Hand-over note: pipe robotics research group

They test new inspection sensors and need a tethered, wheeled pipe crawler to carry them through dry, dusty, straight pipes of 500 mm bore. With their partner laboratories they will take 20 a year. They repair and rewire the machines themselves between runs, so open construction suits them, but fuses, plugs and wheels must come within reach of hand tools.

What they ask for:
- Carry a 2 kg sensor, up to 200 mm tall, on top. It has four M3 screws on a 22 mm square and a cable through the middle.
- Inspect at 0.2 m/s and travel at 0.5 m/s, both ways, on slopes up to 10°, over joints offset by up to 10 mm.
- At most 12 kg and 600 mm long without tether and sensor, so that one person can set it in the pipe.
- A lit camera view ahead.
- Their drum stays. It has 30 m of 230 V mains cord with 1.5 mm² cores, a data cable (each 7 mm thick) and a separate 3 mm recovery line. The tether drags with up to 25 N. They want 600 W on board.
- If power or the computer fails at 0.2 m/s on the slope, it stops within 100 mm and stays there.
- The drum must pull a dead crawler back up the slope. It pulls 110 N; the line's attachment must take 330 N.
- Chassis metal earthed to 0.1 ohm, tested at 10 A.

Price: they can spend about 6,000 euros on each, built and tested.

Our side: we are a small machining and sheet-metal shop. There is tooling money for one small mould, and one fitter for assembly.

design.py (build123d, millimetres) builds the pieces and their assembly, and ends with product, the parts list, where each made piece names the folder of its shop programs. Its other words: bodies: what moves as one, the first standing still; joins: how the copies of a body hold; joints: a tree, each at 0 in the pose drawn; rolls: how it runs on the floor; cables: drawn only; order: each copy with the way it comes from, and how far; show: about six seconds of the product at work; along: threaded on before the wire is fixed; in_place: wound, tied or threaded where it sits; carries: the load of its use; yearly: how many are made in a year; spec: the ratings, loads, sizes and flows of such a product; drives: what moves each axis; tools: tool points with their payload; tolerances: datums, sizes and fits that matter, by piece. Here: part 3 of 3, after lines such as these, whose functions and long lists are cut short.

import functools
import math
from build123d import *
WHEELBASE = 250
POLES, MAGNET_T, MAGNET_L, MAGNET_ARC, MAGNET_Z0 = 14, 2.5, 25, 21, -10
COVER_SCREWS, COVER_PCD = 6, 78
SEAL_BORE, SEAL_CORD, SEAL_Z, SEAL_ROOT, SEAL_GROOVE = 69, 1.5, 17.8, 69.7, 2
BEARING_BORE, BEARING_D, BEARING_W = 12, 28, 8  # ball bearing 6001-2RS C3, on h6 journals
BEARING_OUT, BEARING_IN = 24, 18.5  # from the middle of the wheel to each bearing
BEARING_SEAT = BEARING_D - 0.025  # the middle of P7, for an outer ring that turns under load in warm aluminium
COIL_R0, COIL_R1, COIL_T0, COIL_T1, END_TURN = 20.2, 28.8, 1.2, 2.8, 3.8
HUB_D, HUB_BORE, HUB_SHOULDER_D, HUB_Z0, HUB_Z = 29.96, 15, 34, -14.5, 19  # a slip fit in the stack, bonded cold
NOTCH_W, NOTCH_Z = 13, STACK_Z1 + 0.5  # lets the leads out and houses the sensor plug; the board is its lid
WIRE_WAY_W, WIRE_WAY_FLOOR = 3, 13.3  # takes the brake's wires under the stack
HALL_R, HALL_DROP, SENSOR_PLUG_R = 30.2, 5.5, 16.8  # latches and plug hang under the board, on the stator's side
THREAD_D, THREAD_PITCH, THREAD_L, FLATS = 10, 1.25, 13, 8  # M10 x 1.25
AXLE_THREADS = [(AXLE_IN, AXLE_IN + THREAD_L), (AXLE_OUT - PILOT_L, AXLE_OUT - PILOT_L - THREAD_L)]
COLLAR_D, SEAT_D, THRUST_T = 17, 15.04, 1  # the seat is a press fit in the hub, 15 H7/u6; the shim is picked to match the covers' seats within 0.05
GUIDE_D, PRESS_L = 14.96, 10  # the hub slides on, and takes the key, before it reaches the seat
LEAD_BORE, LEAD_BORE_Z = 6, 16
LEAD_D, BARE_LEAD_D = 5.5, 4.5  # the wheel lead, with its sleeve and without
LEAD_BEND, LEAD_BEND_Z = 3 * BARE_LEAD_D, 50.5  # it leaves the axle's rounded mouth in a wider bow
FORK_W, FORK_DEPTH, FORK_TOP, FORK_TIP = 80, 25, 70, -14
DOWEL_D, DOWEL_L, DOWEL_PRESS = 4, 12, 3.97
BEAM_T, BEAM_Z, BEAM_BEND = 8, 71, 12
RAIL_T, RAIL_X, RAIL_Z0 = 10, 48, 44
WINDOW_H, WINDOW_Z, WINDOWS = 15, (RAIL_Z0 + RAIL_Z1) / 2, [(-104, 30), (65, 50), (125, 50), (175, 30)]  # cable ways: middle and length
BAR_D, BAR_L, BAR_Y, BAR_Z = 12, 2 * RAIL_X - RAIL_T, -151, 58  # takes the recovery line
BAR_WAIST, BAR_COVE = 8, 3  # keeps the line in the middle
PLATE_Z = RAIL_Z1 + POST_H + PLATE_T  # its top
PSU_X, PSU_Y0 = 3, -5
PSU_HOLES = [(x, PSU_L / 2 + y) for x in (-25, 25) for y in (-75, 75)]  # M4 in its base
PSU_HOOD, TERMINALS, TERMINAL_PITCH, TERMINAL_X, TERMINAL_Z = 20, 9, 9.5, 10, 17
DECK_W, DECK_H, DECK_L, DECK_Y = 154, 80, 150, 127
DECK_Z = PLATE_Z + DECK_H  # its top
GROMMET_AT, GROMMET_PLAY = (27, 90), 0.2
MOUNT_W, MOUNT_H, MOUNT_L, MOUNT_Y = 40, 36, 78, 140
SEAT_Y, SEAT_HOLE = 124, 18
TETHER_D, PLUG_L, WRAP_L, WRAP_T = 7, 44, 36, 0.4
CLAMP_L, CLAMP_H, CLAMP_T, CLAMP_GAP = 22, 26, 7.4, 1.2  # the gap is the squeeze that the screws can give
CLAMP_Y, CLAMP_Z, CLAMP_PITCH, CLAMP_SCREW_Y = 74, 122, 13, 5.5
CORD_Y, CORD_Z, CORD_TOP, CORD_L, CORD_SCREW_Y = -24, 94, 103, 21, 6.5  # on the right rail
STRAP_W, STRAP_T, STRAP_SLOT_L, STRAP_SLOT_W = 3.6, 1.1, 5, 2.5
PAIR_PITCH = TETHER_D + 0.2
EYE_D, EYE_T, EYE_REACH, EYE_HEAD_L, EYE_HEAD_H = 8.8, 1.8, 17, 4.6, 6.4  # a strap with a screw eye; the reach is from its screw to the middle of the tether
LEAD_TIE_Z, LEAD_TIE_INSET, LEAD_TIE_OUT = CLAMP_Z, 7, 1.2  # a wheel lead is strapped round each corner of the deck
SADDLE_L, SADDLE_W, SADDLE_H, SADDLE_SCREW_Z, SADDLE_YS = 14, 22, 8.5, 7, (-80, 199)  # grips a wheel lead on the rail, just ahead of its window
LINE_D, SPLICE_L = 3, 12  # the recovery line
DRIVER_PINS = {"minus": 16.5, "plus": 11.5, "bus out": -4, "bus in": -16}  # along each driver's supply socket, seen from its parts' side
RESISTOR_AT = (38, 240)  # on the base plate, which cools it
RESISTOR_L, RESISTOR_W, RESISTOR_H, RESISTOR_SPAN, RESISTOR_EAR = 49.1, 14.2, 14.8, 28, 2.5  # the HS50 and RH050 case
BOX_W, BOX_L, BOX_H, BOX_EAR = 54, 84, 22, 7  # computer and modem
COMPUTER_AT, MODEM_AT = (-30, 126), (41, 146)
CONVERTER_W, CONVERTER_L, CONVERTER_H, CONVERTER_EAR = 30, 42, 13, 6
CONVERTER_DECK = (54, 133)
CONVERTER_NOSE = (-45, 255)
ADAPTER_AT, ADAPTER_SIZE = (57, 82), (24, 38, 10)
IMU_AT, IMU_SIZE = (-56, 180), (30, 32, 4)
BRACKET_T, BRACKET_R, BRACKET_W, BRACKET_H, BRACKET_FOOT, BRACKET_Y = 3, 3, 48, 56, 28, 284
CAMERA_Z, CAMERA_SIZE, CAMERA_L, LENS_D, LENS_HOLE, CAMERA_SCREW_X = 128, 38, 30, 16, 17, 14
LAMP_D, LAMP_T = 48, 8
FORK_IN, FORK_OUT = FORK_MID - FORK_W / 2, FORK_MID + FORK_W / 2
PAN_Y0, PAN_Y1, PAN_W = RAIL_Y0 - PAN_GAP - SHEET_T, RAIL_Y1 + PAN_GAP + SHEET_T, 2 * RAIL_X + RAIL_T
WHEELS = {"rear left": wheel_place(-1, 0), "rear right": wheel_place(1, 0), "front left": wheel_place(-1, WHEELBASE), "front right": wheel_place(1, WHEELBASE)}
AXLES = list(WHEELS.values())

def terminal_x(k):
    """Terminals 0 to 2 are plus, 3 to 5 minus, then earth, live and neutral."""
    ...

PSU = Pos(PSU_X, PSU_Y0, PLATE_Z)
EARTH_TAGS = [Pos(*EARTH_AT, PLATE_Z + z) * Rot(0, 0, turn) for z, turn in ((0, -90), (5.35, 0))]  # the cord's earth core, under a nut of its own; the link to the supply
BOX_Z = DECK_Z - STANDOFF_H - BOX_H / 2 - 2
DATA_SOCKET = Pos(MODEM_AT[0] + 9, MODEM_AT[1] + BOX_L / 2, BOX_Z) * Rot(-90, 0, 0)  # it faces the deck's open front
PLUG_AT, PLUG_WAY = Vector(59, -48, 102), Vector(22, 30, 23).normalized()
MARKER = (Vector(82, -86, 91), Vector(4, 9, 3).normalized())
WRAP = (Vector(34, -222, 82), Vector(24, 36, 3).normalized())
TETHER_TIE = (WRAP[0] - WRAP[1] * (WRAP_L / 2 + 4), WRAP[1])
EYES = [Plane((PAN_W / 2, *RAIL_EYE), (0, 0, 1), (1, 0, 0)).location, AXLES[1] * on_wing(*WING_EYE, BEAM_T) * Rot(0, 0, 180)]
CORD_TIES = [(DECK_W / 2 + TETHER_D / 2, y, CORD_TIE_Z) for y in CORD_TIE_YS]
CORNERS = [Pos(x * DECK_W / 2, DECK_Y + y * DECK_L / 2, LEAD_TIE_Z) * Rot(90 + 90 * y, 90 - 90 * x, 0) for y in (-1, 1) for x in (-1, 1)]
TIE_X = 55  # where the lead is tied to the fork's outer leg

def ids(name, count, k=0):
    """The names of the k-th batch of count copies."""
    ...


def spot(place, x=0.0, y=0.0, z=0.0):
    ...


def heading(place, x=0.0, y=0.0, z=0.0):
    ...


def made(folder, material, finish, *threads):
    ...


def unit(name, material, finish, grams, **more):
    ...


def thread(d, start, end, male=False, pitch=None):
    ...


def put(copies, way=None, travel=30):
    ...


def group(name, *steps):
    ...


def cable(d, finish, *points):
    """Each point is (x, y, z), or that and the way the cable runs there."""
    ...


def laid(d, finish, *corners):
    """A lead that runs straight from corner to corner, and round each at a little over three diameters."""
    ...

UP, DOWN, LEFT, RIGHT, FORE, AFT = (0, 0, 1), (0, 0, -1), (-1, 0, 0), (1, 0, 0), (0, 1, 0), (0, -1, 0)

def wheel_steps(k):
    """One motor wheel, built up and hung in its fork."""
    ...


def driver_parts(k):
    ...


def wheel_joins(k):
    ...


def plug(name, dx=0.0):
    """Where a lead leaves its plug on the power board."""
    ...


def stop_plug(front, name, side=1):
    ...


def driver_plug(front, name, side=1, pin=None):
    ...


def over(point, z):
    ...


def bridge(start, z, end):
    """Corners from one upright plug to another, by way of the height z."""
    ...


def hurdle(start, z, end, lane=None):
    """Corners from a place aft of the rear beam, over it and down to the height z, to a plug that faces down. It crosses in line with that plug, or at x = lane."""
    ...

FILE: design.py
def wheel_cables(k):
    """The lead from a wheel to its stop board and driver, and its cores inside the motor."""
    at, side, front = AXLES[k], 2 * (k % 2) - 1, k // 2
    way, y0 = 1 - 2 * front, front * WHEELBASE
    run = lambda x, y, z: (side * x, y0 + way * y, z)
    split, on_leg, on_rail = LEAD_BORE_Z + 8, FORK_OUT + LEAD_D / 2 + 0.5, side * (PAN_W + LEAD_D) / 2
    bow = [(spot(at, LEAD_BEND * (1 - math.cos(a)) - 0.7, 0, LEAD_BEND_Z + LEAD_BEND * math.sin(a)), heading(at, math.sin(a), 0, math.cos(a))) for a in map(math.radians, range(0, 121, 30))]
    arch = [run(103, 8, 162), run(93, 32, 179), run(86, 52, 166)] if k == 0 else [run(102, 9, 148), run(90, 29 - 3 * front, 147), run(81, 45 - 4 * front, 139)]
    corner = [(tuple(Vector(spot(CORNERS[k], LEAD_TIE_OUT, -LEAD_TIE_OUT)) + Vector(0, 0, z)), DOWN) for z in (2, -2)]
    if front:
        drop = [run(80, 41, 104), run(78, 23, 85), run(69, 21, 72), run(61, 28, 64)]
    elif side < 0:
        drop = [run(78, 39, 97), run(75, 26, 72), run(76, 6, 52), run(80, -20, 46), run(69, -46, 51)]  # its slack is drawn up above the pan
    else:
        drop = [run(76, 39, 96), run(69, 26, 77), run(60, 6, 64), run(57, -25, WINDOW_Z)]
    saddle = [((on_rail, SADDLE_YS[front] + y, WINDOW_Z), AFT) for y in (SADDLE_L / 2, -SADDLE_L / 2)]
    y1 = SADDLE_YS[front] - 28
    end, inside = (side * (RAIL_X - 4), y1, WINDOW_Z), (side * 36, y1 - 8, WINDOW_Z)  # the sheath ends inside the window
    lead = [(spot(at, z=split), heading(at, z=1)), *bow, (spot(at, 30, 0, 56), heading(at, 1, 0, -0.58)), *((spot(at, x, 0, on_leg), heading(at, 1, 0, -0.1)) for x in (TIE_X, FORK_TOP + BEAM_T)),
            *arch, *corner, *drop, *saddle, (end, (-side, -1, 0))]
    sleeve = 5 if side < 0 else 6  # the point at which the glue-lined sleeve begins
    phases, holds, sensors, link = stop_plug(front, "wheel", side), stop_plug(front, "hold", side), driver_plug(front, "sensor", side), stop_plug(front, "driver", side)
    phase_z, hold_z, sensor_z, link_z = (50, 66, WINDOW_Z, 58) if front else (88, 72, 77, 78)
    to_phases = [(inside[0], y1 - 30, phase_z)] if front else [(side * x, phases[1] - 21, z) for x, z in ((34, 66), (26, phase_z))]
    turn = (side * 23, y1 + 4, WINDOW_Z) if front else over(inside, sensor_z)
    core = lambda d, finish, y, z, *ends: laid(d, finish, spot(at, -1, y, split), spot(at, -1, y, z), *(spot(at, *end) for end in ends))
    low, round_hub, under_stack = NOTCH_Z + 1.3, HUB_SHOULDER_D / 2 + 2, WIRE_WAY_FLOOR + 0.7
    to_brake = lambda x: [*((round_hub * math.cos(a), round_hub * math.sin(a), low) for a in map(math.radians, (15, 35, 55, 72))), (x, round_hub, low), (x, under_stack, low), (x, under_stack, HUB_Z0)]
    return [cable(BARE_LEAD_D, "grey rubber", *lead[:sleeve + 1]), cable(LEAD_D, "black rubber", *lead[sleeve:]),
            laid(3.2, "black rubber", end, inside, *to_phases, over(phases, phase_z), phases), laid(3.2, "black rubber", *bridge(link, link_z, driver_plug(front, "motor", side))),
            laid(1.5, "red plastic", end, inside, (side * 33, holds[1] - 9, WINDOW_Z), (side * 22, holds[1] - 9, hold_z), over(holds, hold_z), holds),
            laid(2.2, "black rubber", end, inside, turn, over(sensors, sensor_z), sensors),
            *(core(1.3, finish, y, low, (COIL_R0, y, low)) for finish, y in (("yellow plastic", -1.3), ("blue plastic", 0), ("green plastic", 1.3))),
            *(core(0.7, "red plastic", y, low, (HUB_BORE / 2, y, low), *to_brake(-y)) for y in (-0.5, 0.5)),
            *(core(1.7, "grey plastic", y, HUB_Z - 1.7, (SENSOR_PLUG_R - 2.5, y, HUB_Z - 1.7)) for y in (-0.9, 0.9))]


def terminal(k, y=3.5):
    return spot(PSU, terminal_x(k), y, TERMINAL_Z + 1.8)


def tether(side):
    """The part that the mains cord (-1) and the data cable (1) run side by side, from the drum's side of the cable grip to the clamp."""
    bound = lambda at, way, *alongs: [(tuple(at + way * along + way.cross(Vector(0, 0, 1)).normalized() * side * PAIR_PITCH / 2), tuple(way)) for along in alongs]
    eye = lambda at, *ys: [(spot(Pos(0, y, 0) * at, EYE_REACH - side * PAIR_PITCH / 2, 0, STRAP_T + TETHER_D / 2), FORE) for y in ys]
    r = 53 - side * 2.2
    loop = [((33 + r * math.cos(math.radians(a)), -325 + a / 9 + side * 2.9, 111 + r * math.sin(math.radians(a))), (-math.sin(math.radians(a)), 0.12, math.cos(math.radians(a)))) for a in (0, 45, 90, 135, 180)]
    x, z = DECK_W / 2 + CLAMP_T + CLAMP_GAP / 2, CLAMP_Z - side * CLAMP_PITCH / 2
    climb = [(65, -112, 93), (76, -86, 101), (98, -44, 113)] if side < 0 else [(68, -114, 84), *((tuple(MARKER[0] + MARKER[1] * along), tuple(MARKER[1])) for along in (-7, 7)), (91, -44, 106)]
    return [*(((GRIP_X - side * PAIR_PITCH / 2, y, GRIP_D / 2), FORE) for y in (TETHER_END, *GRIP_YS)), (82 - side * 3.6, -385, 42), *loop, (-9 + side * 3.6, -282, 74 + side * 2),
            *bound(*TETHER_TIE, -2, 2), *bound(*WRAP, 0, WRAP_L / 2), (54 + side * 3, -180, 84 - side * 2.2),
            *eye(EYES[0], -2, 2), *climb, *eye(EYES[1], -18, 4), ((x, CLAMP_Y - CLAMP_L / 2, z), FORE), ((x, CLAMP_Y + CLAMP_L / 2, z), FORE)]


ALU, SHEET = "aluminium 6061-T6", "aluminium 5052-H32"
SUPPLY = "hooded mains power supply 230 V to 24 V 600 W with inlet fuse and fan, case 225 x 124 x 41"
DRIVER = "dual brushless servo driver board 24 V, 2 x 10 A peak, CAN, Hall, encoder and thermistor inputs, conformal-coated"
MODEM = "long-reach Ethernet modem in a flanged case, 5 V 2 W"
BEARING = "ball bearing 6001-2RS C3, 12 x 28 x 8, with two rubber lip seals"
HOLDING_BRAKE = "flat hollow-shaft spring-applied brake 0.6 N m, 24 V 4 W, class F, 62 x 38 x 11, hexagon drive, with flying leads"
CAMERA = "USB inspection camera 5 V 2 W, 1080p, wide angle"
STRAP = "self-locking nylon strap 3.6 x 1.1, drawn tight and cut"
BLACK, WHITE, STEEL = "black anodised", "white paint", "stainless steel"
SCREWS = {"Beam screw": "M5x16", "Bar screw": "M5x20", "Fork screw": "M5x16", "Sensor screw": "M2.5x6", "Supply screw": "M4x6", "Deck screw": "M4x8", "Mount screw": "M3x5", "Box screw": "M3x6",
          "Logic converter screw": "M3x5", "Lamp converter screw": "M3x8", "Hoop screw": "M4x16", "Tail screw": "M3x8", "Bracket screw": "M4x10", "Camera screw": "M3x16", "Pan screw": "M4x10", "Board screw": "M3x6",
          "Cover screw": "M3x8", "Brake screw": "M2.5x6", "Saddle screw": "M3x16", "Eye tie screw": "M4x8"}
BOX_AFT, BOX_FORE = COMPUTER_AT[1] - BOX_L / 2, COMPUTER_AT[1] + BOX_L / 2
MODEM_AFT, MODEM_FORE = MODEM_AT[1] - BOX_L / 2, MODEM_AT[1] + BOX_L / 2
FEED_CORES = [("minus", "black plastic", -2.5), ("plus", "red plastic", 2.5)]  # on the pins of an XT30
FRONT_FEED_Z = {"minus": 54, "plus": 57}  # the cores cross on their way to the hung driver
RUN = 500
CORD_END = (RAIL_X - RAIL_T / 2 - 3, CORD_Y, CORD_Z)  # the mains cord's sheath ends just past its anchorage
GRIP_X, GRIP_YS, GRIP_D, TETHER_END = 70, (-570, -490), 16, -620  # a braided cable grip round the tether, whipped to the recovery line
ADAPTER_AFT, CONVERTER_AFT = ADAPTER_AT[1] - ADAPTER_SIZE[1] / 2, CONVERTER_DECK[1] - CONVERTER_L / 2

product = {
    "name": "Tethered pipe inspection crawler",
    "yearly": 20,
    "pieces": {
        "Tyre": made("tyre", "rubber NR", "black rubber"),
        "Rotor ring": made("rotor_ring", "mild steel S235", "phosphated steel"),
        "Side cover": made("side_cover", ALU, BLACK),
        "Brake cover": made("brake_cover", ALU, BLACK),
        "Axle spacer": made("axle_spacer", "alloy steel 42CrMo4", "blackened steel"),
        "Axle": made("axle", "alloy steel 42CrMo4", "blackened steel", *(thread(THREAD_D, (0, 0, a), (0, 0, b), True, THREAD_PITCH) for a, b in AXLE_THREADS)),
        "Stator hub": made("stator_hub", ALU, "aluminium"),
        "Slot insulator": made("slot_insulator", "PA12", "white plastic"),
        "Magnet comb": made("magnet_comb", "PA12", "white plastic"),
        "Sensor board": made("sensor_board", "FR4", "green plastic"),
        "Tab washer": made("tab_washer", "stainless steel 304", STEEL),
        "Fork": made("fork", ALU, "aluminium"),
        "Wing beam": made("wing_beam", SHEET, BLACK),
        "Side rail": made("side_rail", ALU, BLACK),
        "Recovery bar": made("recovery_bar", "steel C45", "blackened steel"),
        "Belly pan": made("belly_pan", SHEET, BLACK),
        "Belly cover": made("belly_cover", SHEET, BLACK),
        "Base plate": made("base_plate", SHEET, "aluminium"),
        "Deck": made("deck", SHEET, "aluminium"),
        "Top mount": made("top_mount", SHEET, "aluminium"),
        "Tail": made("tail", SHEET, WHITE),
        "Hoop": made("hoop", SHEET, WHITE),
        "Tether clamp half": made("clamp_half", "PA12", "grey plastic"),

        "Cord post": made("cord_post", "PA12", "black plastic"),
        "Cord cap": made("cord_cap", "PA12", "black plastic"),
        "Lead saddle": made("lead_saddle", "PA12", "black plastic"),
        "Camera bracket": made("camera_bracket", SHEET, "aluminium"),
        "Power board": made("power_board", "FR4", "green plastic"),
        "Stop board": made("stop_board", "FR4", "#b3261e plastic"),
        "Stator stack": unit("bonded stator stack 66 x 22, 12 teeth, keyed bore, M270-35A, for a 24 V brushless motor", "electrical steel M270-35A", "dark grey paint", 270),
        "Winding": unit("enamelled copper wire 0.6, three-phase motor winding 24 V, 12 x 40 turns", "copper", "copper", 88),
        "Magnet": unit("arc magnet N42SH, R36 x R33.5 x 25, nickel-plated", "neodymium", "nickel", 6),
        "Encoder ring": unit("multipole ring magnet 42 x 34 x 3, 30 pole pairs on one face", "ferrite", "dark grey plastic", 5.4),
        "Brake body": unit(HOLDING_BRAKE, "steel", "zinc steel", 125),
        "Brake disc": unit(HOLDING_BRAKE, "phenolic friction lining", "dark grey plastic", 4),
        "Bearing inner ring": unit(BEARING, "bearing steel 100Cr6", "bright steel", 6),
        "Bearing outer ring": unit(BEARING, "bearing steel 100Cr6", "bright steel", 15),
        "Cover O-ring": {"bought": f"ORING {SEAL_BORE}x{SEAL_CORD}"},
        "Thrust washer": unit("shim ring 12 x 17 x 1, steel", "steel", "bright steel", 0.9),
        "Hub key": unit("parallel key DIN6885 A 5 x 5 x 16, steel C45", "steel C45", "bright steel", 2.9),
        "Port sleeve": unit("silicone insulating sleeve 7 x 0.5, cut to 4.5", "silicone", "white rubber", 0.1),
        "Axle nut": {"bought": "ISO4032 M10x1.25"},
        "Fork dowel": {"bought": f"ISO2338 {DOWEL_D}x{DOWEL_L}"},
        "Cord screw": {"bought": "ISO4762 M3x30", "finish": "blackened steel"},
        "Clamp screw": {"bought": "ISO4762 M3x20"},
        "Plate screw": {"bought": "ISO10642 M3x25"},
        **{name: {"bought": f"ISO7380 {size}", "finish": "blackened steel" if name in ("Beam screw", "Bar screw", "Fork screw", "Pan screw", "Hoop screw", "Saddle screw", "Eye tie screw") else STEEL} for name, size in SCREWS.items()},
        **{name: {"bought": "CLINCH M3"} for name in ("Plate nut M3", "Deck nut", "Clamp nut", "Hoop nut", "Seat nut")},
        **{name: {"bought": "CLINCH M4"} for name in ("Plate nut M4", "Hoop leg nut")},
        **{name: {"bought": "STANDOFF M3x6"} for name in ("Deck standoff", "Pan standoff")},
        "Plate standoff": {"bought": "STANDOFF M3x10"},
        "Earth stud": {"bought": "STUD M4x16"},
        "Resistor screw": {"bought": "ISO4762 M3x8"},
        "Tail stud": {"bought": "STUD M4x12", "finish": WHITE},  # pressed in before the powder coat, though the order has it after
        "Earth nut": {"bought": "ISO10511 M4"},
        **{name: unit("serrated flange nut M4, class 8, zinc plated", "steel, class 8", "zinc steel", 1.46, threads=[thread(4, (0, 0, 0), (0, 0, 4.6))]) for name in ("Bond nut", "Tail nut")},
        "Deck washer": unit("toothed washer DIN6798 A M4, stainless", "stainless steel", STEEL, 0.1),
        "Plate spacer": unit("aluminium round spacer M3 x 15, plain, outside 6", "aluminium", BLACK, 0.8),
        "Earth tag": unit("bare tubular crimp lug M4, 1.5 mm2", "copper, tinned", "tin", 0.6),
        "Supply case": unit(SUPPLY, "aluminium", "aluminium", 885, threads=[thread(4, (x, y, 0), (x, y, 4)) for x, y in PSU_HOLES]),
        "Supply hood": unit(SUPPLY, "aluminium", "aluminium", 20),
        "Supply hood screw": unit(SUPPLY, "steel", "nickel", 0.5),
        "Supply case screw": unit(SUPPLY, "steel", "blackened steel", 0.13),
        "Supply board": unit(SUPPLY, "FR4", "green plastic", 20),
        "Supply terminals": unit(SUPPLY, "PBT", "black plastic", 40),
        "Supply guard": unit(SUPPLY, "PC", "white plastic", 3),
        "Supply terminal screw": unit(SUPPLY, "steel", "nickel", 0.9),
        "Supply varistor": unit(SUPPLY, "epoxy", "#1f78b4 plastic", 2),
        "Supply indicator": unit(SUPPLY, "epoxy", "white plastic", 0.1),
        "Supply pin": unit(SUPPLY, "copper, tinned", "tin", 0.4),
        "Fan filter": unit("polyester filter fleece 66 x 66 x 2 with a self-adhesive rim", "polyester", "white plastic", 1),
        "Motor driver": unit(DRIVER, "FR4", "#b3261e plastic", 110),
        "Driver motor socket": unit(DRIVER, "PA66", "black plastic", 4),
        "Driver sensor socket": unit(DRIVER, "PA66", "black plastic", 2),
        "Driver supply socket": unit(DRIVER, "PA66", "black plastic", 6),
        "Brake resistor": unit("aluminium-housed brake resistor 47 ohm 50 W, with flying leads", "aluminium", "gold", 32),
        "Computer": unit("single-board computer in a flanged case, 5 V 8 W", "aluminium", "#e6e6e6 paint", 140),
        "Modem": unit(MODEM, "ABS", "dark grey plastic", 90),
        "Modem socket": unit(MODEM, "PA66", "black plastic", 5),
        "Logic converter": unit("potted DC-DC converter 24 V to 5 V 25 W", "ABS", "black plastic", 35),
        "Lamp converter": unit("potted DC-DC converter 24 V to 12 V 24 W", "ABS", "black plastic", 35),
        "CAN adapter": unit("USB to CAN adapter 5 V 0.5 W", "ABS", "black plastic", 14),
        "Inertial sensor": unit("inertial sensor module, USB, 5 V 0.2 W", "ABS", "white plastic", 8),
        "Camera": unit(CAMERA, "aluminium", BLACK, 70, threads=[thread(3, (x, 0, 0), (x, 0, -6)) for x in (-CAMERA_SCREW_X, CAMERA_SCREW_X)]),
        "Camera window": unit(CAMERA, "glass", "clear", 0.5),
        "Ring lamp": unit("LED ring lamp 12 V 4 W", "aluminium", "white plastic", 25),
        "In-line plug": unit("sealed in-line plug and socket, 2 poles, 10 A", "PA66", "black plastic", 9),
        "Lead marker": unit("clip-on cable marker tag", "PA66", "#e8501e plastic", 1),
        "Grommet": unit("rubber grommet for a 14 mm hole, 14 x 10, 1.5 mm panel", "rubber", "black rubber", 1.06, flexible=True),
        "Fork tie": unit(STRAP, "PA66", "black plastic", 0.6, flexible=True),
        **{name: unit(STRAP, "PA66", "black plastic", 0.4, flexible=True) for name in ("Tether tie", "Loop tie", "Corner tie")},
        "Eye tie": unit("self-locking nylon strap 3.6 x 1.1 with a screw eye M4, 180 N, drawn round two cables and cut", "PA66", "black plastic", 0.8),
        "Recovery line": unit("braided HMPE rope 3 mm, 8 kN, 32 m to the drum, with a spliced eye", "HMPE rope", "black plastic", 0.3, flexible=True),  # the mass is the eye's
        "Tether wrap": unit("PVC harness tape 19 x 0.2, two layers", "PVC", "black plastic", 0.7, flexible=True),
    },
    "tolerances": {
        "Axle": {"features": [{"at": [0, SEAT_D / 2, HUB_Z0 + PRESS_L / 2], "size": "js6"}]},
        "Stator hub": {"features": [{"at": [0, HUB_BORE / 2, HUB_Z0 + PRESS_L / 2], "size": "H7"}]},
        **{name: {"features": [{"at": [0, BEARING_SEAT / 2, z + BEARING_W / 2], "size": "JS7"}]} for name, z in (("Side cover", BEARING_OUT), ("Brake cover", BEARING_IN))}},
    "bodies": {"frame": ["Side rail-1"], **{f"{name} wheel": [
        *(f"{piece}-{k + 1}" for piece in ("Tyre", "Rotor ring", "Magnet comb", "Side cover", "Encoder ring", "Brake cover", "Brake disc")), *ids("Magnet", POLES, k), *ids("Cover screw", 2 * COVER_SCREWS, k),
        *(copy for piece in ("Cover O-ring", "Bearing outer ring") for copy in ids(piece, 2, k))] for k, name in enumerate(WHEELS)}},
    # Screws and plain nuts are set with medium threadlocker, but those that carry the earth go in dry; the axle nuts are drawn to 12 N m.
    "joins": [
        *(join for k in range(4) for join in wheel_joins(k)),
        *([copy, host, "press"] for name, count, host in (
            ("Plate nut M4", 6, "Base plate-1"), ("Plate nut M3", 4, "Base plate-1"), ("Plate standoff", 12, "Base plate-1"), ("Earth stud", 1, "Base plate-1"),
            ("Deck nut", 6, "Deck-1"), ("Deck standoff", 8, "Deck-1"), ("Clamp nut", 2, "Deck-1"), ("Seat nut", 4, "Top mount-1"),
            ("Hoop nut", 4, "Hoop-1"), ("Hoop leg nut", 4, "Hoop-1"), ("Tail stud", 2, "Tail-1"), ("Pan standoff", 8, "Belly pan-1")) for copy in ids(name, count)),
        *([tie, "Deck-1", "tie"] for tie in ids("Corner tie", 4) + ids("Loop tie", 2)),
        ["Recovery line-1", "Recovery bar-1", "linked"],
        ["Fan filter-1", "Supply case-1", "glue"], ["Grommet-1", "Deck-1", "snap"], ["CAN adapter-1", "Deck-1", "glue"], ["Inertial sensor-1", "Deck-1", "glue"]],  # the last two sit on adhesive pads
    "joints": [{"name": name, "type": "hinge", "on": "frame", "moves": f"{name} wheel", "at": spot(at), "axis": heading(at, z=1 - 2 * (k % 2))} for k, (name, at) in enumerate(WHEELS.items())],
    # Direct drive at 0.46 N m an ampere: 2.4 A rms rated, 6.5 A rms (9.2 A crest) peak. 36 rpm gives 0.2 m/s.
    # With its payload, 30 m of tether, a 10 degree slope and 0.5 m/s2 it asks 0.7 N m of each wheel.
    # A phase has 0.7 ohm: 12 W of heat at rated torque, 89 W at peak, and the brake adds 4. The driver allows the peak for 5 s, and cuts the wheel when its thermistor reads 100 C.
    # At every stop or loss of power the phases are shorted, which drags with 0.1 N m s a wheel, and springs close a brake of 0.6 N m in each hub.
    "drives": [{"joint": name, "by": [f"Stator stack-{k + 1}", f"Rotor ring-{k + 1}"], "rated": 1.1, "peak": 3, "speed": 540, "brake": True} for k, name in enumerate(WHEELS)],
    "rolls": {"along": list(FORE), "wheels": [[name, f"Tyre-{k + 1}"] for k, name in enumerate(WHEELS)]},
    "tools": [{"on": "Top mount-1", "at": [0, SEAT_Y, DECK_Z + MOUNT_H], "payload_kg": 2}],
    "carries": [{"on": ["Top mount-1"], "newtons": 20}],
    # 230 V AC, 3 A: tether, from the surface's emergency stop, contactor and 30 mA breaker, through the clamp and the anchorage to the supply's fused inlet.
    # Earth: the longest core goes to the bare base plate's stud, under a nut of its own; a link goes on from there to the supply. Toothed washers and nuts on bare spots bond deck and tail;
    # dry screws on bare spots bond rails, beams, hoop, pan and cover. Each is tested to 0.1 ohm at 10 A.
    # 24 V, 25 A: supply to the power board (red, black). Four wheels at peak torque draw 20 A.
    # 24 V, 15 A fuse, twice: power board to each dual driver (red, black). No switch parts the drivers from the chopper. Each channel gives 10 A peak.
    # Each wheel lead: three phases of 0.5 mm2, through a stop relay, to the winding; two wires to the brake; 5 V, ground, three Hall, two encoder and one thermistor wire to the sensor board.
    # 24 V, 0.4 A, twice (blue): watchdog to each stop board, for its two relays and two brakes. With no current a relay parts its motor from the driver and shorts the phases, and the brake closes.
    # 24 V, 0.6 A in pulses: the power board's chopper to the brake resistor, which takes 15 W at most.
    # 24 V, 3 A fuse: through the in-line plug to the logic converter (5 V, 5 A: computer, modem), and to the lamp converter (12 V, 2 A: ring lamp).
    # USB, 5 V: computer to CAN adapter, inertial sensor and camera. CAN (white): adapter to rear driver, and on to the front one.
    # Heartbeat (white): computer to the watchdog, which drops all four stop relays and brakes after 0.15 s of silence; the state of their coils comes back on the purple wire.
    # The drivers switch off after 0.1 s without CAN, so that the contacts open idle. Before each start they try a small current with the relays dropped; if any flows, a contact has welded.
    # Data (green): tether to modem, and on to the computer.
    # The recovery line runs unbroken from its eye on the bar to the drum, which pulls on it alone. Cord and data cable hang on it by the grip, and are taped to it each metre with 2% of slack.
    # The drum takes up the line before the wheels reverse. The cord leaves the rail straight aft; it is held there, on the wing, in the clamp and twice on the deck's wall,
    # and no run between these is long enough to reach a tyre.
    # Each sheathed lead carries all its cores; the small plugs at the cased units, and the tether beyond its first half metre, are left undrawn
    "cables": [
        *(lead for k in range(4) for lead in wheel_cables(k)),
        cable(TETHER_D, "black rubber", *tether(-1), (90, 100, 128), (126, 124, 126), (134, 139, 141), (123, 147, 161), (94, 140, 169),
              *(((x, y + along, z), AFT) for x, y, z in CORD_TIES[::-1] for along in (2, -2)), (86, 34, 158), (84, 2, 133), (76, -19, 104), ((RAIL_X + RAIL_T / 2, CORD_Y, CORD_Z), LEFT), (CORD_END, LEFT)),
        cable(TETHER_D, "#3fae2a plastic", *tether(1), (83, 108, 121), (72, 132, 139), (52, 158, 143.5), (17, 185, 144.5), ((4, 214, 144.5), FORE),
              ((10.7, 231, 146), (1, 1, 0.3)), ((27, 238, 151), (1, 0, 0.3)), ((43.3, 231, 156), (1, -1, 0.3)), (spot(DATA_SOCKET, z=26.2), AFT)),
        cable(GRIP_D, "dark grey plastic", *(((GRIP_X, y, GRIP_D / 2), FORE) for y in GRIP_YS)),
        laid(LINE_D, "black plastic", (0, BAR_Y - (BAR_WAIST + LINE_D) / 2 - SPLICE_L, BAR_Z), (0, BAR_Y - 2 * SPLICE_L, BAR_Z), *((GRIP_X, y, GRIP_D - LINE_D) for y in (GRIP_YS[1], TETHER_END))),
        cable(2.3, "red plastic", (CORD_END, LEFT), (31, -21, 101), (36, -13, 113), (terminal(7), FORE)),
        cable(2.3, "#e8c070 plastic", (CORD_END, LEFT), (31, -26, 103), (38, -22, 115), (49, -12, 116), (terminal(8), FORE)),
        laid(2.3, "#1f8f66 plastic", CORD_END, (24, CORD_Y - 2, 92), (24, -56, 99), spot(EARTH_TAGS[0], 37, 0, 2.15), spot(EARTH_TAGS[0], 17, 0, 2.15)),
        cable(2.3, "#1f8f66 plastic", (spot(EARTH_TAGS[1], 17, 0, 2.15), RIGHT), (30, -14, 109), (terminal(6), FORE)),
        laid(3.2, "red plastic", terminal(1), *hurdle(terminal(1, -17), 50, plug("in", 3.6))),
        laid(3.2, "black plastic", terminal(3), terminal(3, -6), *hurdle((-10.4, -24, 112), 50, plug("in", -3.6))),
        *(laid(2.6, finish, *hurdle(driver_plug(0, "supply", pin=pin), 57, plug("rear", dx))) for pin, finish, dx in FEED_CORES),
        *(laid(2.6, finish, *bridge(plug("front", dx), FRONT_FEED_Z[pin], driver_plug(1, "supply", pin=pin))) for pin, finish, dx in FEED_CORES),
        laid(2, "blue plastic", *bridge(plug("rear stop"), 67, stop_plug(0, "coil"))), laid(2, "blue plastic", *bridge(plug("front stop"), 56, stop_plug(1, "coil"))),
        cable(3, "red plastic", (terminal_x(-0.5) + PSU_X - 1, PSU_Y0 + 6, PLATE_Z + TERMINAL_Z + 3), (-36, 4, 122), (-43, PSU_Y0 + PSU_HOOD - 2, 128)),  # one of the supply's own leads
        laid(3, "white plastic", plug("brake"), over(plug("brake"), 57), (38, 114, 61), (60, 120, 62), (68, 150, 82), (71, 216, 85), (73, 216, 105), (73, 240, 105),
             (RESISTOR_AT[0] + RESISTOR_L / 2, RESISTOR_AT[1], PLATE_Z + 8)),
        cable(4, "black rubber", (plug("logic"), DOWN), ((31, 42, 62), AFT), (29, -9, 62), (20, -36, 81), (16, -62, 86), (31, -73, 86), (tuple(PLUG_AT - PLUG_WAY * PLUG_L / 2), tuple(PLUG_WAY))),
        cable(4, "black rubber", (tuple(PLUG_AT + PLUG_WAY * PLUG_L / 2), tuple(PLUG_WAY)), (73, -14, 125), (75, 16, 142), (80, 45, 152), (81, 90, 155), (86, 128, 152), (93, 150, 163), (86, 152, 178), ((CONVERTER_DECK[0] + CONVERTER_W / 2, 145, DECK_Z + 7), LEFT)),
        cable(3, "black rubber", ((43, CONVERTER_AFT, DECK_Z + 8), AFT), (34, 97, 187), ((GROMMET_AT[0] + 2, GROMMET_AT[1] + 1.5, DECK_Z), DOWN), (30, 93, 164), ((30, MODEM_AFT, BOX_Z), FORE)),
        cable(3, "black rubber", ((47, CONVERTER_AFT, DECK_Z + 11), AFT), (44, 103, 190), (34, 93, 189), ((GROMMET_AT[0] - 2, GROMMET_AT[1] + 1.5, DECK_Z), DOWN), (17, 94, 163), ((COMPUTER_AT[0] + BOX_W / 2, 97, BOX_Z), LEFT)),
        cable(4, "#2a55a8 plastic", ((28, MODEM_FORE, BOX_Z), FORE), ((6, MODEM_FORE + 18, BOX_Z), LEFT), ((-16, BOX_FORE, BOX_Z), AFT)),
        cable(1.5, "#3fae2a plastic", ((45, MODEM_AFT, BOX_Z - 6), AFT), (42, 68, 159), (51, 60, 160), (58, 72, 161), ((MODEM_AT[0] + 20, MODEM_AFT - 4, BOX_Z + 9), FORE)),  # earths the data cable's screen
        cable(2.5, "white plastic", ((-16, BOX_AFT, BOX_Z), AFT), (5, 70, 154), (52, 66, 153), (62, 46, 151), (78, 38, 156), (80, 44, 176), ((66, ADAPTER_AFT, DECK_Z + 5), FORE)),
        cable(2.5, "white plastic", ((52, ADAPTER_AFT, DECK_Z + 5), AFT), (54, 45, 179), (44, 30, 167), (28, 10, 154), (10, -3, 147), (-14, -8, 139), (-25, -9, 122), (-25, -13, 100), (-22, -19, 78),
              (driver_plug(0, "supply", pin="bus in"), DOWN)),
        laid(2.5, "white plastic", *hurdle(driver_plug(0, "supply", pin="bus out"), 50, driver_plug(1, "supply", pin="bus in"), DRIVER_PINS["bus out"])),
        cable(2.5, "white plastic", ((COMPUTER_AT[0] + BOX_W / 2, 88, BOX_Z + 4), RIGHT), (18, 87, 165), ((GROMMET_AT[0], GROMMET_AT[1] - 2.5, DECK_Z), UP), (38, 85, 189), (54, 84, 192), (70, 75, 189), (83, 60, 176), (108, 46, 160), (112, 46, 130),
              (107, 54, 100), (82, 66, 70), ((42, 70, 62), LEFT), (plug("link"), UP)),
        cable(1.5, "purple plastic", ((-22, BOX_AFT, BOX_Z - 4), AFT), (15, 62, 148), (60, 48, 146), (72, 30, 135), (71, 26, 100), (66, 50, 76), ((42, 74, 65), LEFT), (plug("link"), UP)),
        cable(2.5, "white plastic", ((IMU_AT[0] + 8, IMU_AT[1] + IMU_SIZE[1] / 2, DECK_Z + 2), FORE), (-47, 211, 175), (-45, 210, 161), (-44, 195, 157), ((-42, BOX_FORE, BOX_Z), AFT)),
        cable(4, "black rubber", ((-28, BOX_FORE, BOX_Z), FORE), (-18, 218, 153), (-4, 236, 134), ((0, BRACKET_Y - BRACKET_T - CAMERA_L, CAMERA_Z), FORE)),
        laid(3, "black rubber", plug("lamp"), over(plug("lamp"), 61), (-38, 114, 61), (-60, 120, 62), (-68, 150, 82), (-70, 222, 86), (-70, 222, 106), (-70, 250, 106),
             (CONVERTER_NOSE[0] - CONVERTER_W / 2, 250, PLATE_Z + 8)),
        cable(3, "black rubber", ((CONVERTER_NOSE[0] + 9, CONVERTER_NOSE[1] + CONVERTER_L / 2, PLATE_Z + 8), FORE), (-37, 287, 117), ((-LAMP_D / 2, BRACKET_Y + LAMP_T / 2, CAMERA_Z), RIGHT)),
    ],
    # The rear boards and the supply are wired from above before the tail goes on, the hung boards from below before the belly cover. A wheel lead gets its plugs once it is through bearing, spacer, washer, nut and rail.
    "order": [
        put(ids("Side rail", 2)), put(ids("Wing beam", 2), UP), put(ids("Beam screw", 8), UP),
        put("Recovery bar-1", AFT), put("Bar screw-1", LEFT), put("Bar screw-2", RIGHT),
        group("hoop", put("Hoop-1"), put(ids("Hoop nut", 4), DOWN, 10), put(ids("Hoop leg nut", 2, 0), RIGHT, 10), put(ids("Hoop leg nut", 2, 1), LEFT, 10)),
        put("@hoop", UP), put(ids("Hoop screw", 2, 0), LEFT), put(ids("Hoop screw", 2, 1), RIGHT),
        *(step for k in range(4) for step in wheel_steps(k)),
        *(put(f"{name}-{k + 1}", heading(at, z=1), 15) for k, at in enumerate(EYES) for name in ("Eye tie", "Eye tie screw")),
        group("pan", put("Belly pan-1"), put(ids("Pan standoff", 8), DOWN), put(driver_parts(0), UP), put("Stop board-1", UP), put(ids("Board screw", 20)[:8], UP)),
        put("@pan", DOWN, 40), put(ids("Pan screw", 4, 0), DOWN),
        group("plate", put("Base plate-1"), put([*ids("Plate nut M4", 6), *ids("Plate nut M3", 4), "Earth stud-1"], DOWN), put(ids("Plate standoff", 12), UP),
              put("Earth tag-1", UP), put("Bond nut-1", UP), put("Earth tag-2", UP), put("Earth nut-1", UP)),
        put(ids("Plate spacer", 8), UP), put("@plate", UP, 60), put(ids("Plate screw", 8), UP),
        put(["Supply case-1", "Supply hood-1", "Supply hood screw-1", "Supply board-1", "Supply terminals-1", "Supply guard-1", *ids("Supply terminal screw", TERMINALS), *ids("Supply varistor", 2),
             "Supply indicator-1", "Supply pin-1", "Supply case screw-1"], UP, 60), put("Fan filter-1", UP),
        put(ids("Supply screw", 4), DOWN), put(driver_parts(1), DOWN, 60), put(["Stop board-2", "Power board-1"], DOWN, 60), put(ids("Board screw", 20)[8:], DOWN, 60),
        put("Cord post-1", UP), put("Cord cap-1", UP), put(ids("Cord screw", 2), UP, 35),
        put("Lamp converter-1", UP), put(ids("Lamp converter screw", 2), UP), put("Camera bracket-1", UP), put(ids("Bracket screw", 2), UP),
        {"put": ["Camera-1", "Camera window-1"], "path": [[0, -15, 0], [0, 0, 60]]}, put("Ring lamp-1", FORE), put(ids("Camera screw", 2), FORE), put("Brake resistor-1", UP), put(ids("Resistor screw", 2), UP),
        group("tail", put("Tail-1"), put(ids("Tail stud", 2), UP)),
        group("mount", put("Top mount-1"), put(ids("Seat nut", 4), DOWN, 40)),
        group("deck", put("Deck-1"), put(ids("Deck nut", 6), DOWN), put(ids("Deck standoff", 8), UP), put(ids("Clamp nut", 2), LEFT, 10), put("Grommet-1", UP),
              put("@tail", UP), put(ids("Tail nut", 2), DOWN), put("@mount", UP), put(ids("Mount screw", 4), UP),
              put("Computer-1", DOWN, 90), put(["Modem-1", "Modem socket-1"], DOWN, 90), put(ids("Box screw", 8), DOWN),
              put(["Logic converter-1", "CAN adapter-1", "Inertial sensor-1"], UP), put(ids("Logic converter screw", 2), UP)),
        put("@deck", UP, 90), put(ids("Deck washer", 4), UP), put(ids("Deck screw", 4), UP), put(ids("Tail screw", 4), UP),
        put("Belly cover-1", DOWN), put(ids("Pan screw", 4, 1), DOWN),
        put("Tether clamp half-1", RIGHT), put("Tether clamp half-2", RIGHT), put(ids("Clamp screw", 2), RIGHT),
        *(put(ids(name, count, k), way, 18) for k, way in enumerate((LEFT, RIGHT)) for name, count in (("Lead saddle", 2), ("Saddle screw", 4))),
        {"put": [*ids("Fork tie", 4), *ids("Corner tie", 4), *ids("Loop tie", 2), "Tether tie-1", "Recovery line-1"], "in_place": "tied"},
        {"put": ["Tether wrap-1"], "in_place": "wound"}, put("In-line plug-1", UP, 60), put("Lead marker-1", RIGHT, 15)],
    "show": [{"light": True, "seconds": 0.5}, {"move": {"roll": RUN}, "seconds": 2.5, "steady": True}, {"light": True, "seconds": 0.7}, {"move": {"roll": 0}, "seconds": 2.5, "steady": True}],
    # The mass is an estimate, without the tether; the recovery bar is rated at three times a drum's pull.
    "spec": {"grams": 10000, "size": [378, None, DECK_Z + MOUNT_H], "volts": 230, "watts": 600, "loads": [{"on": "Recovery bar-1", "newtons": 330, "way": list(AFT)}]},
}
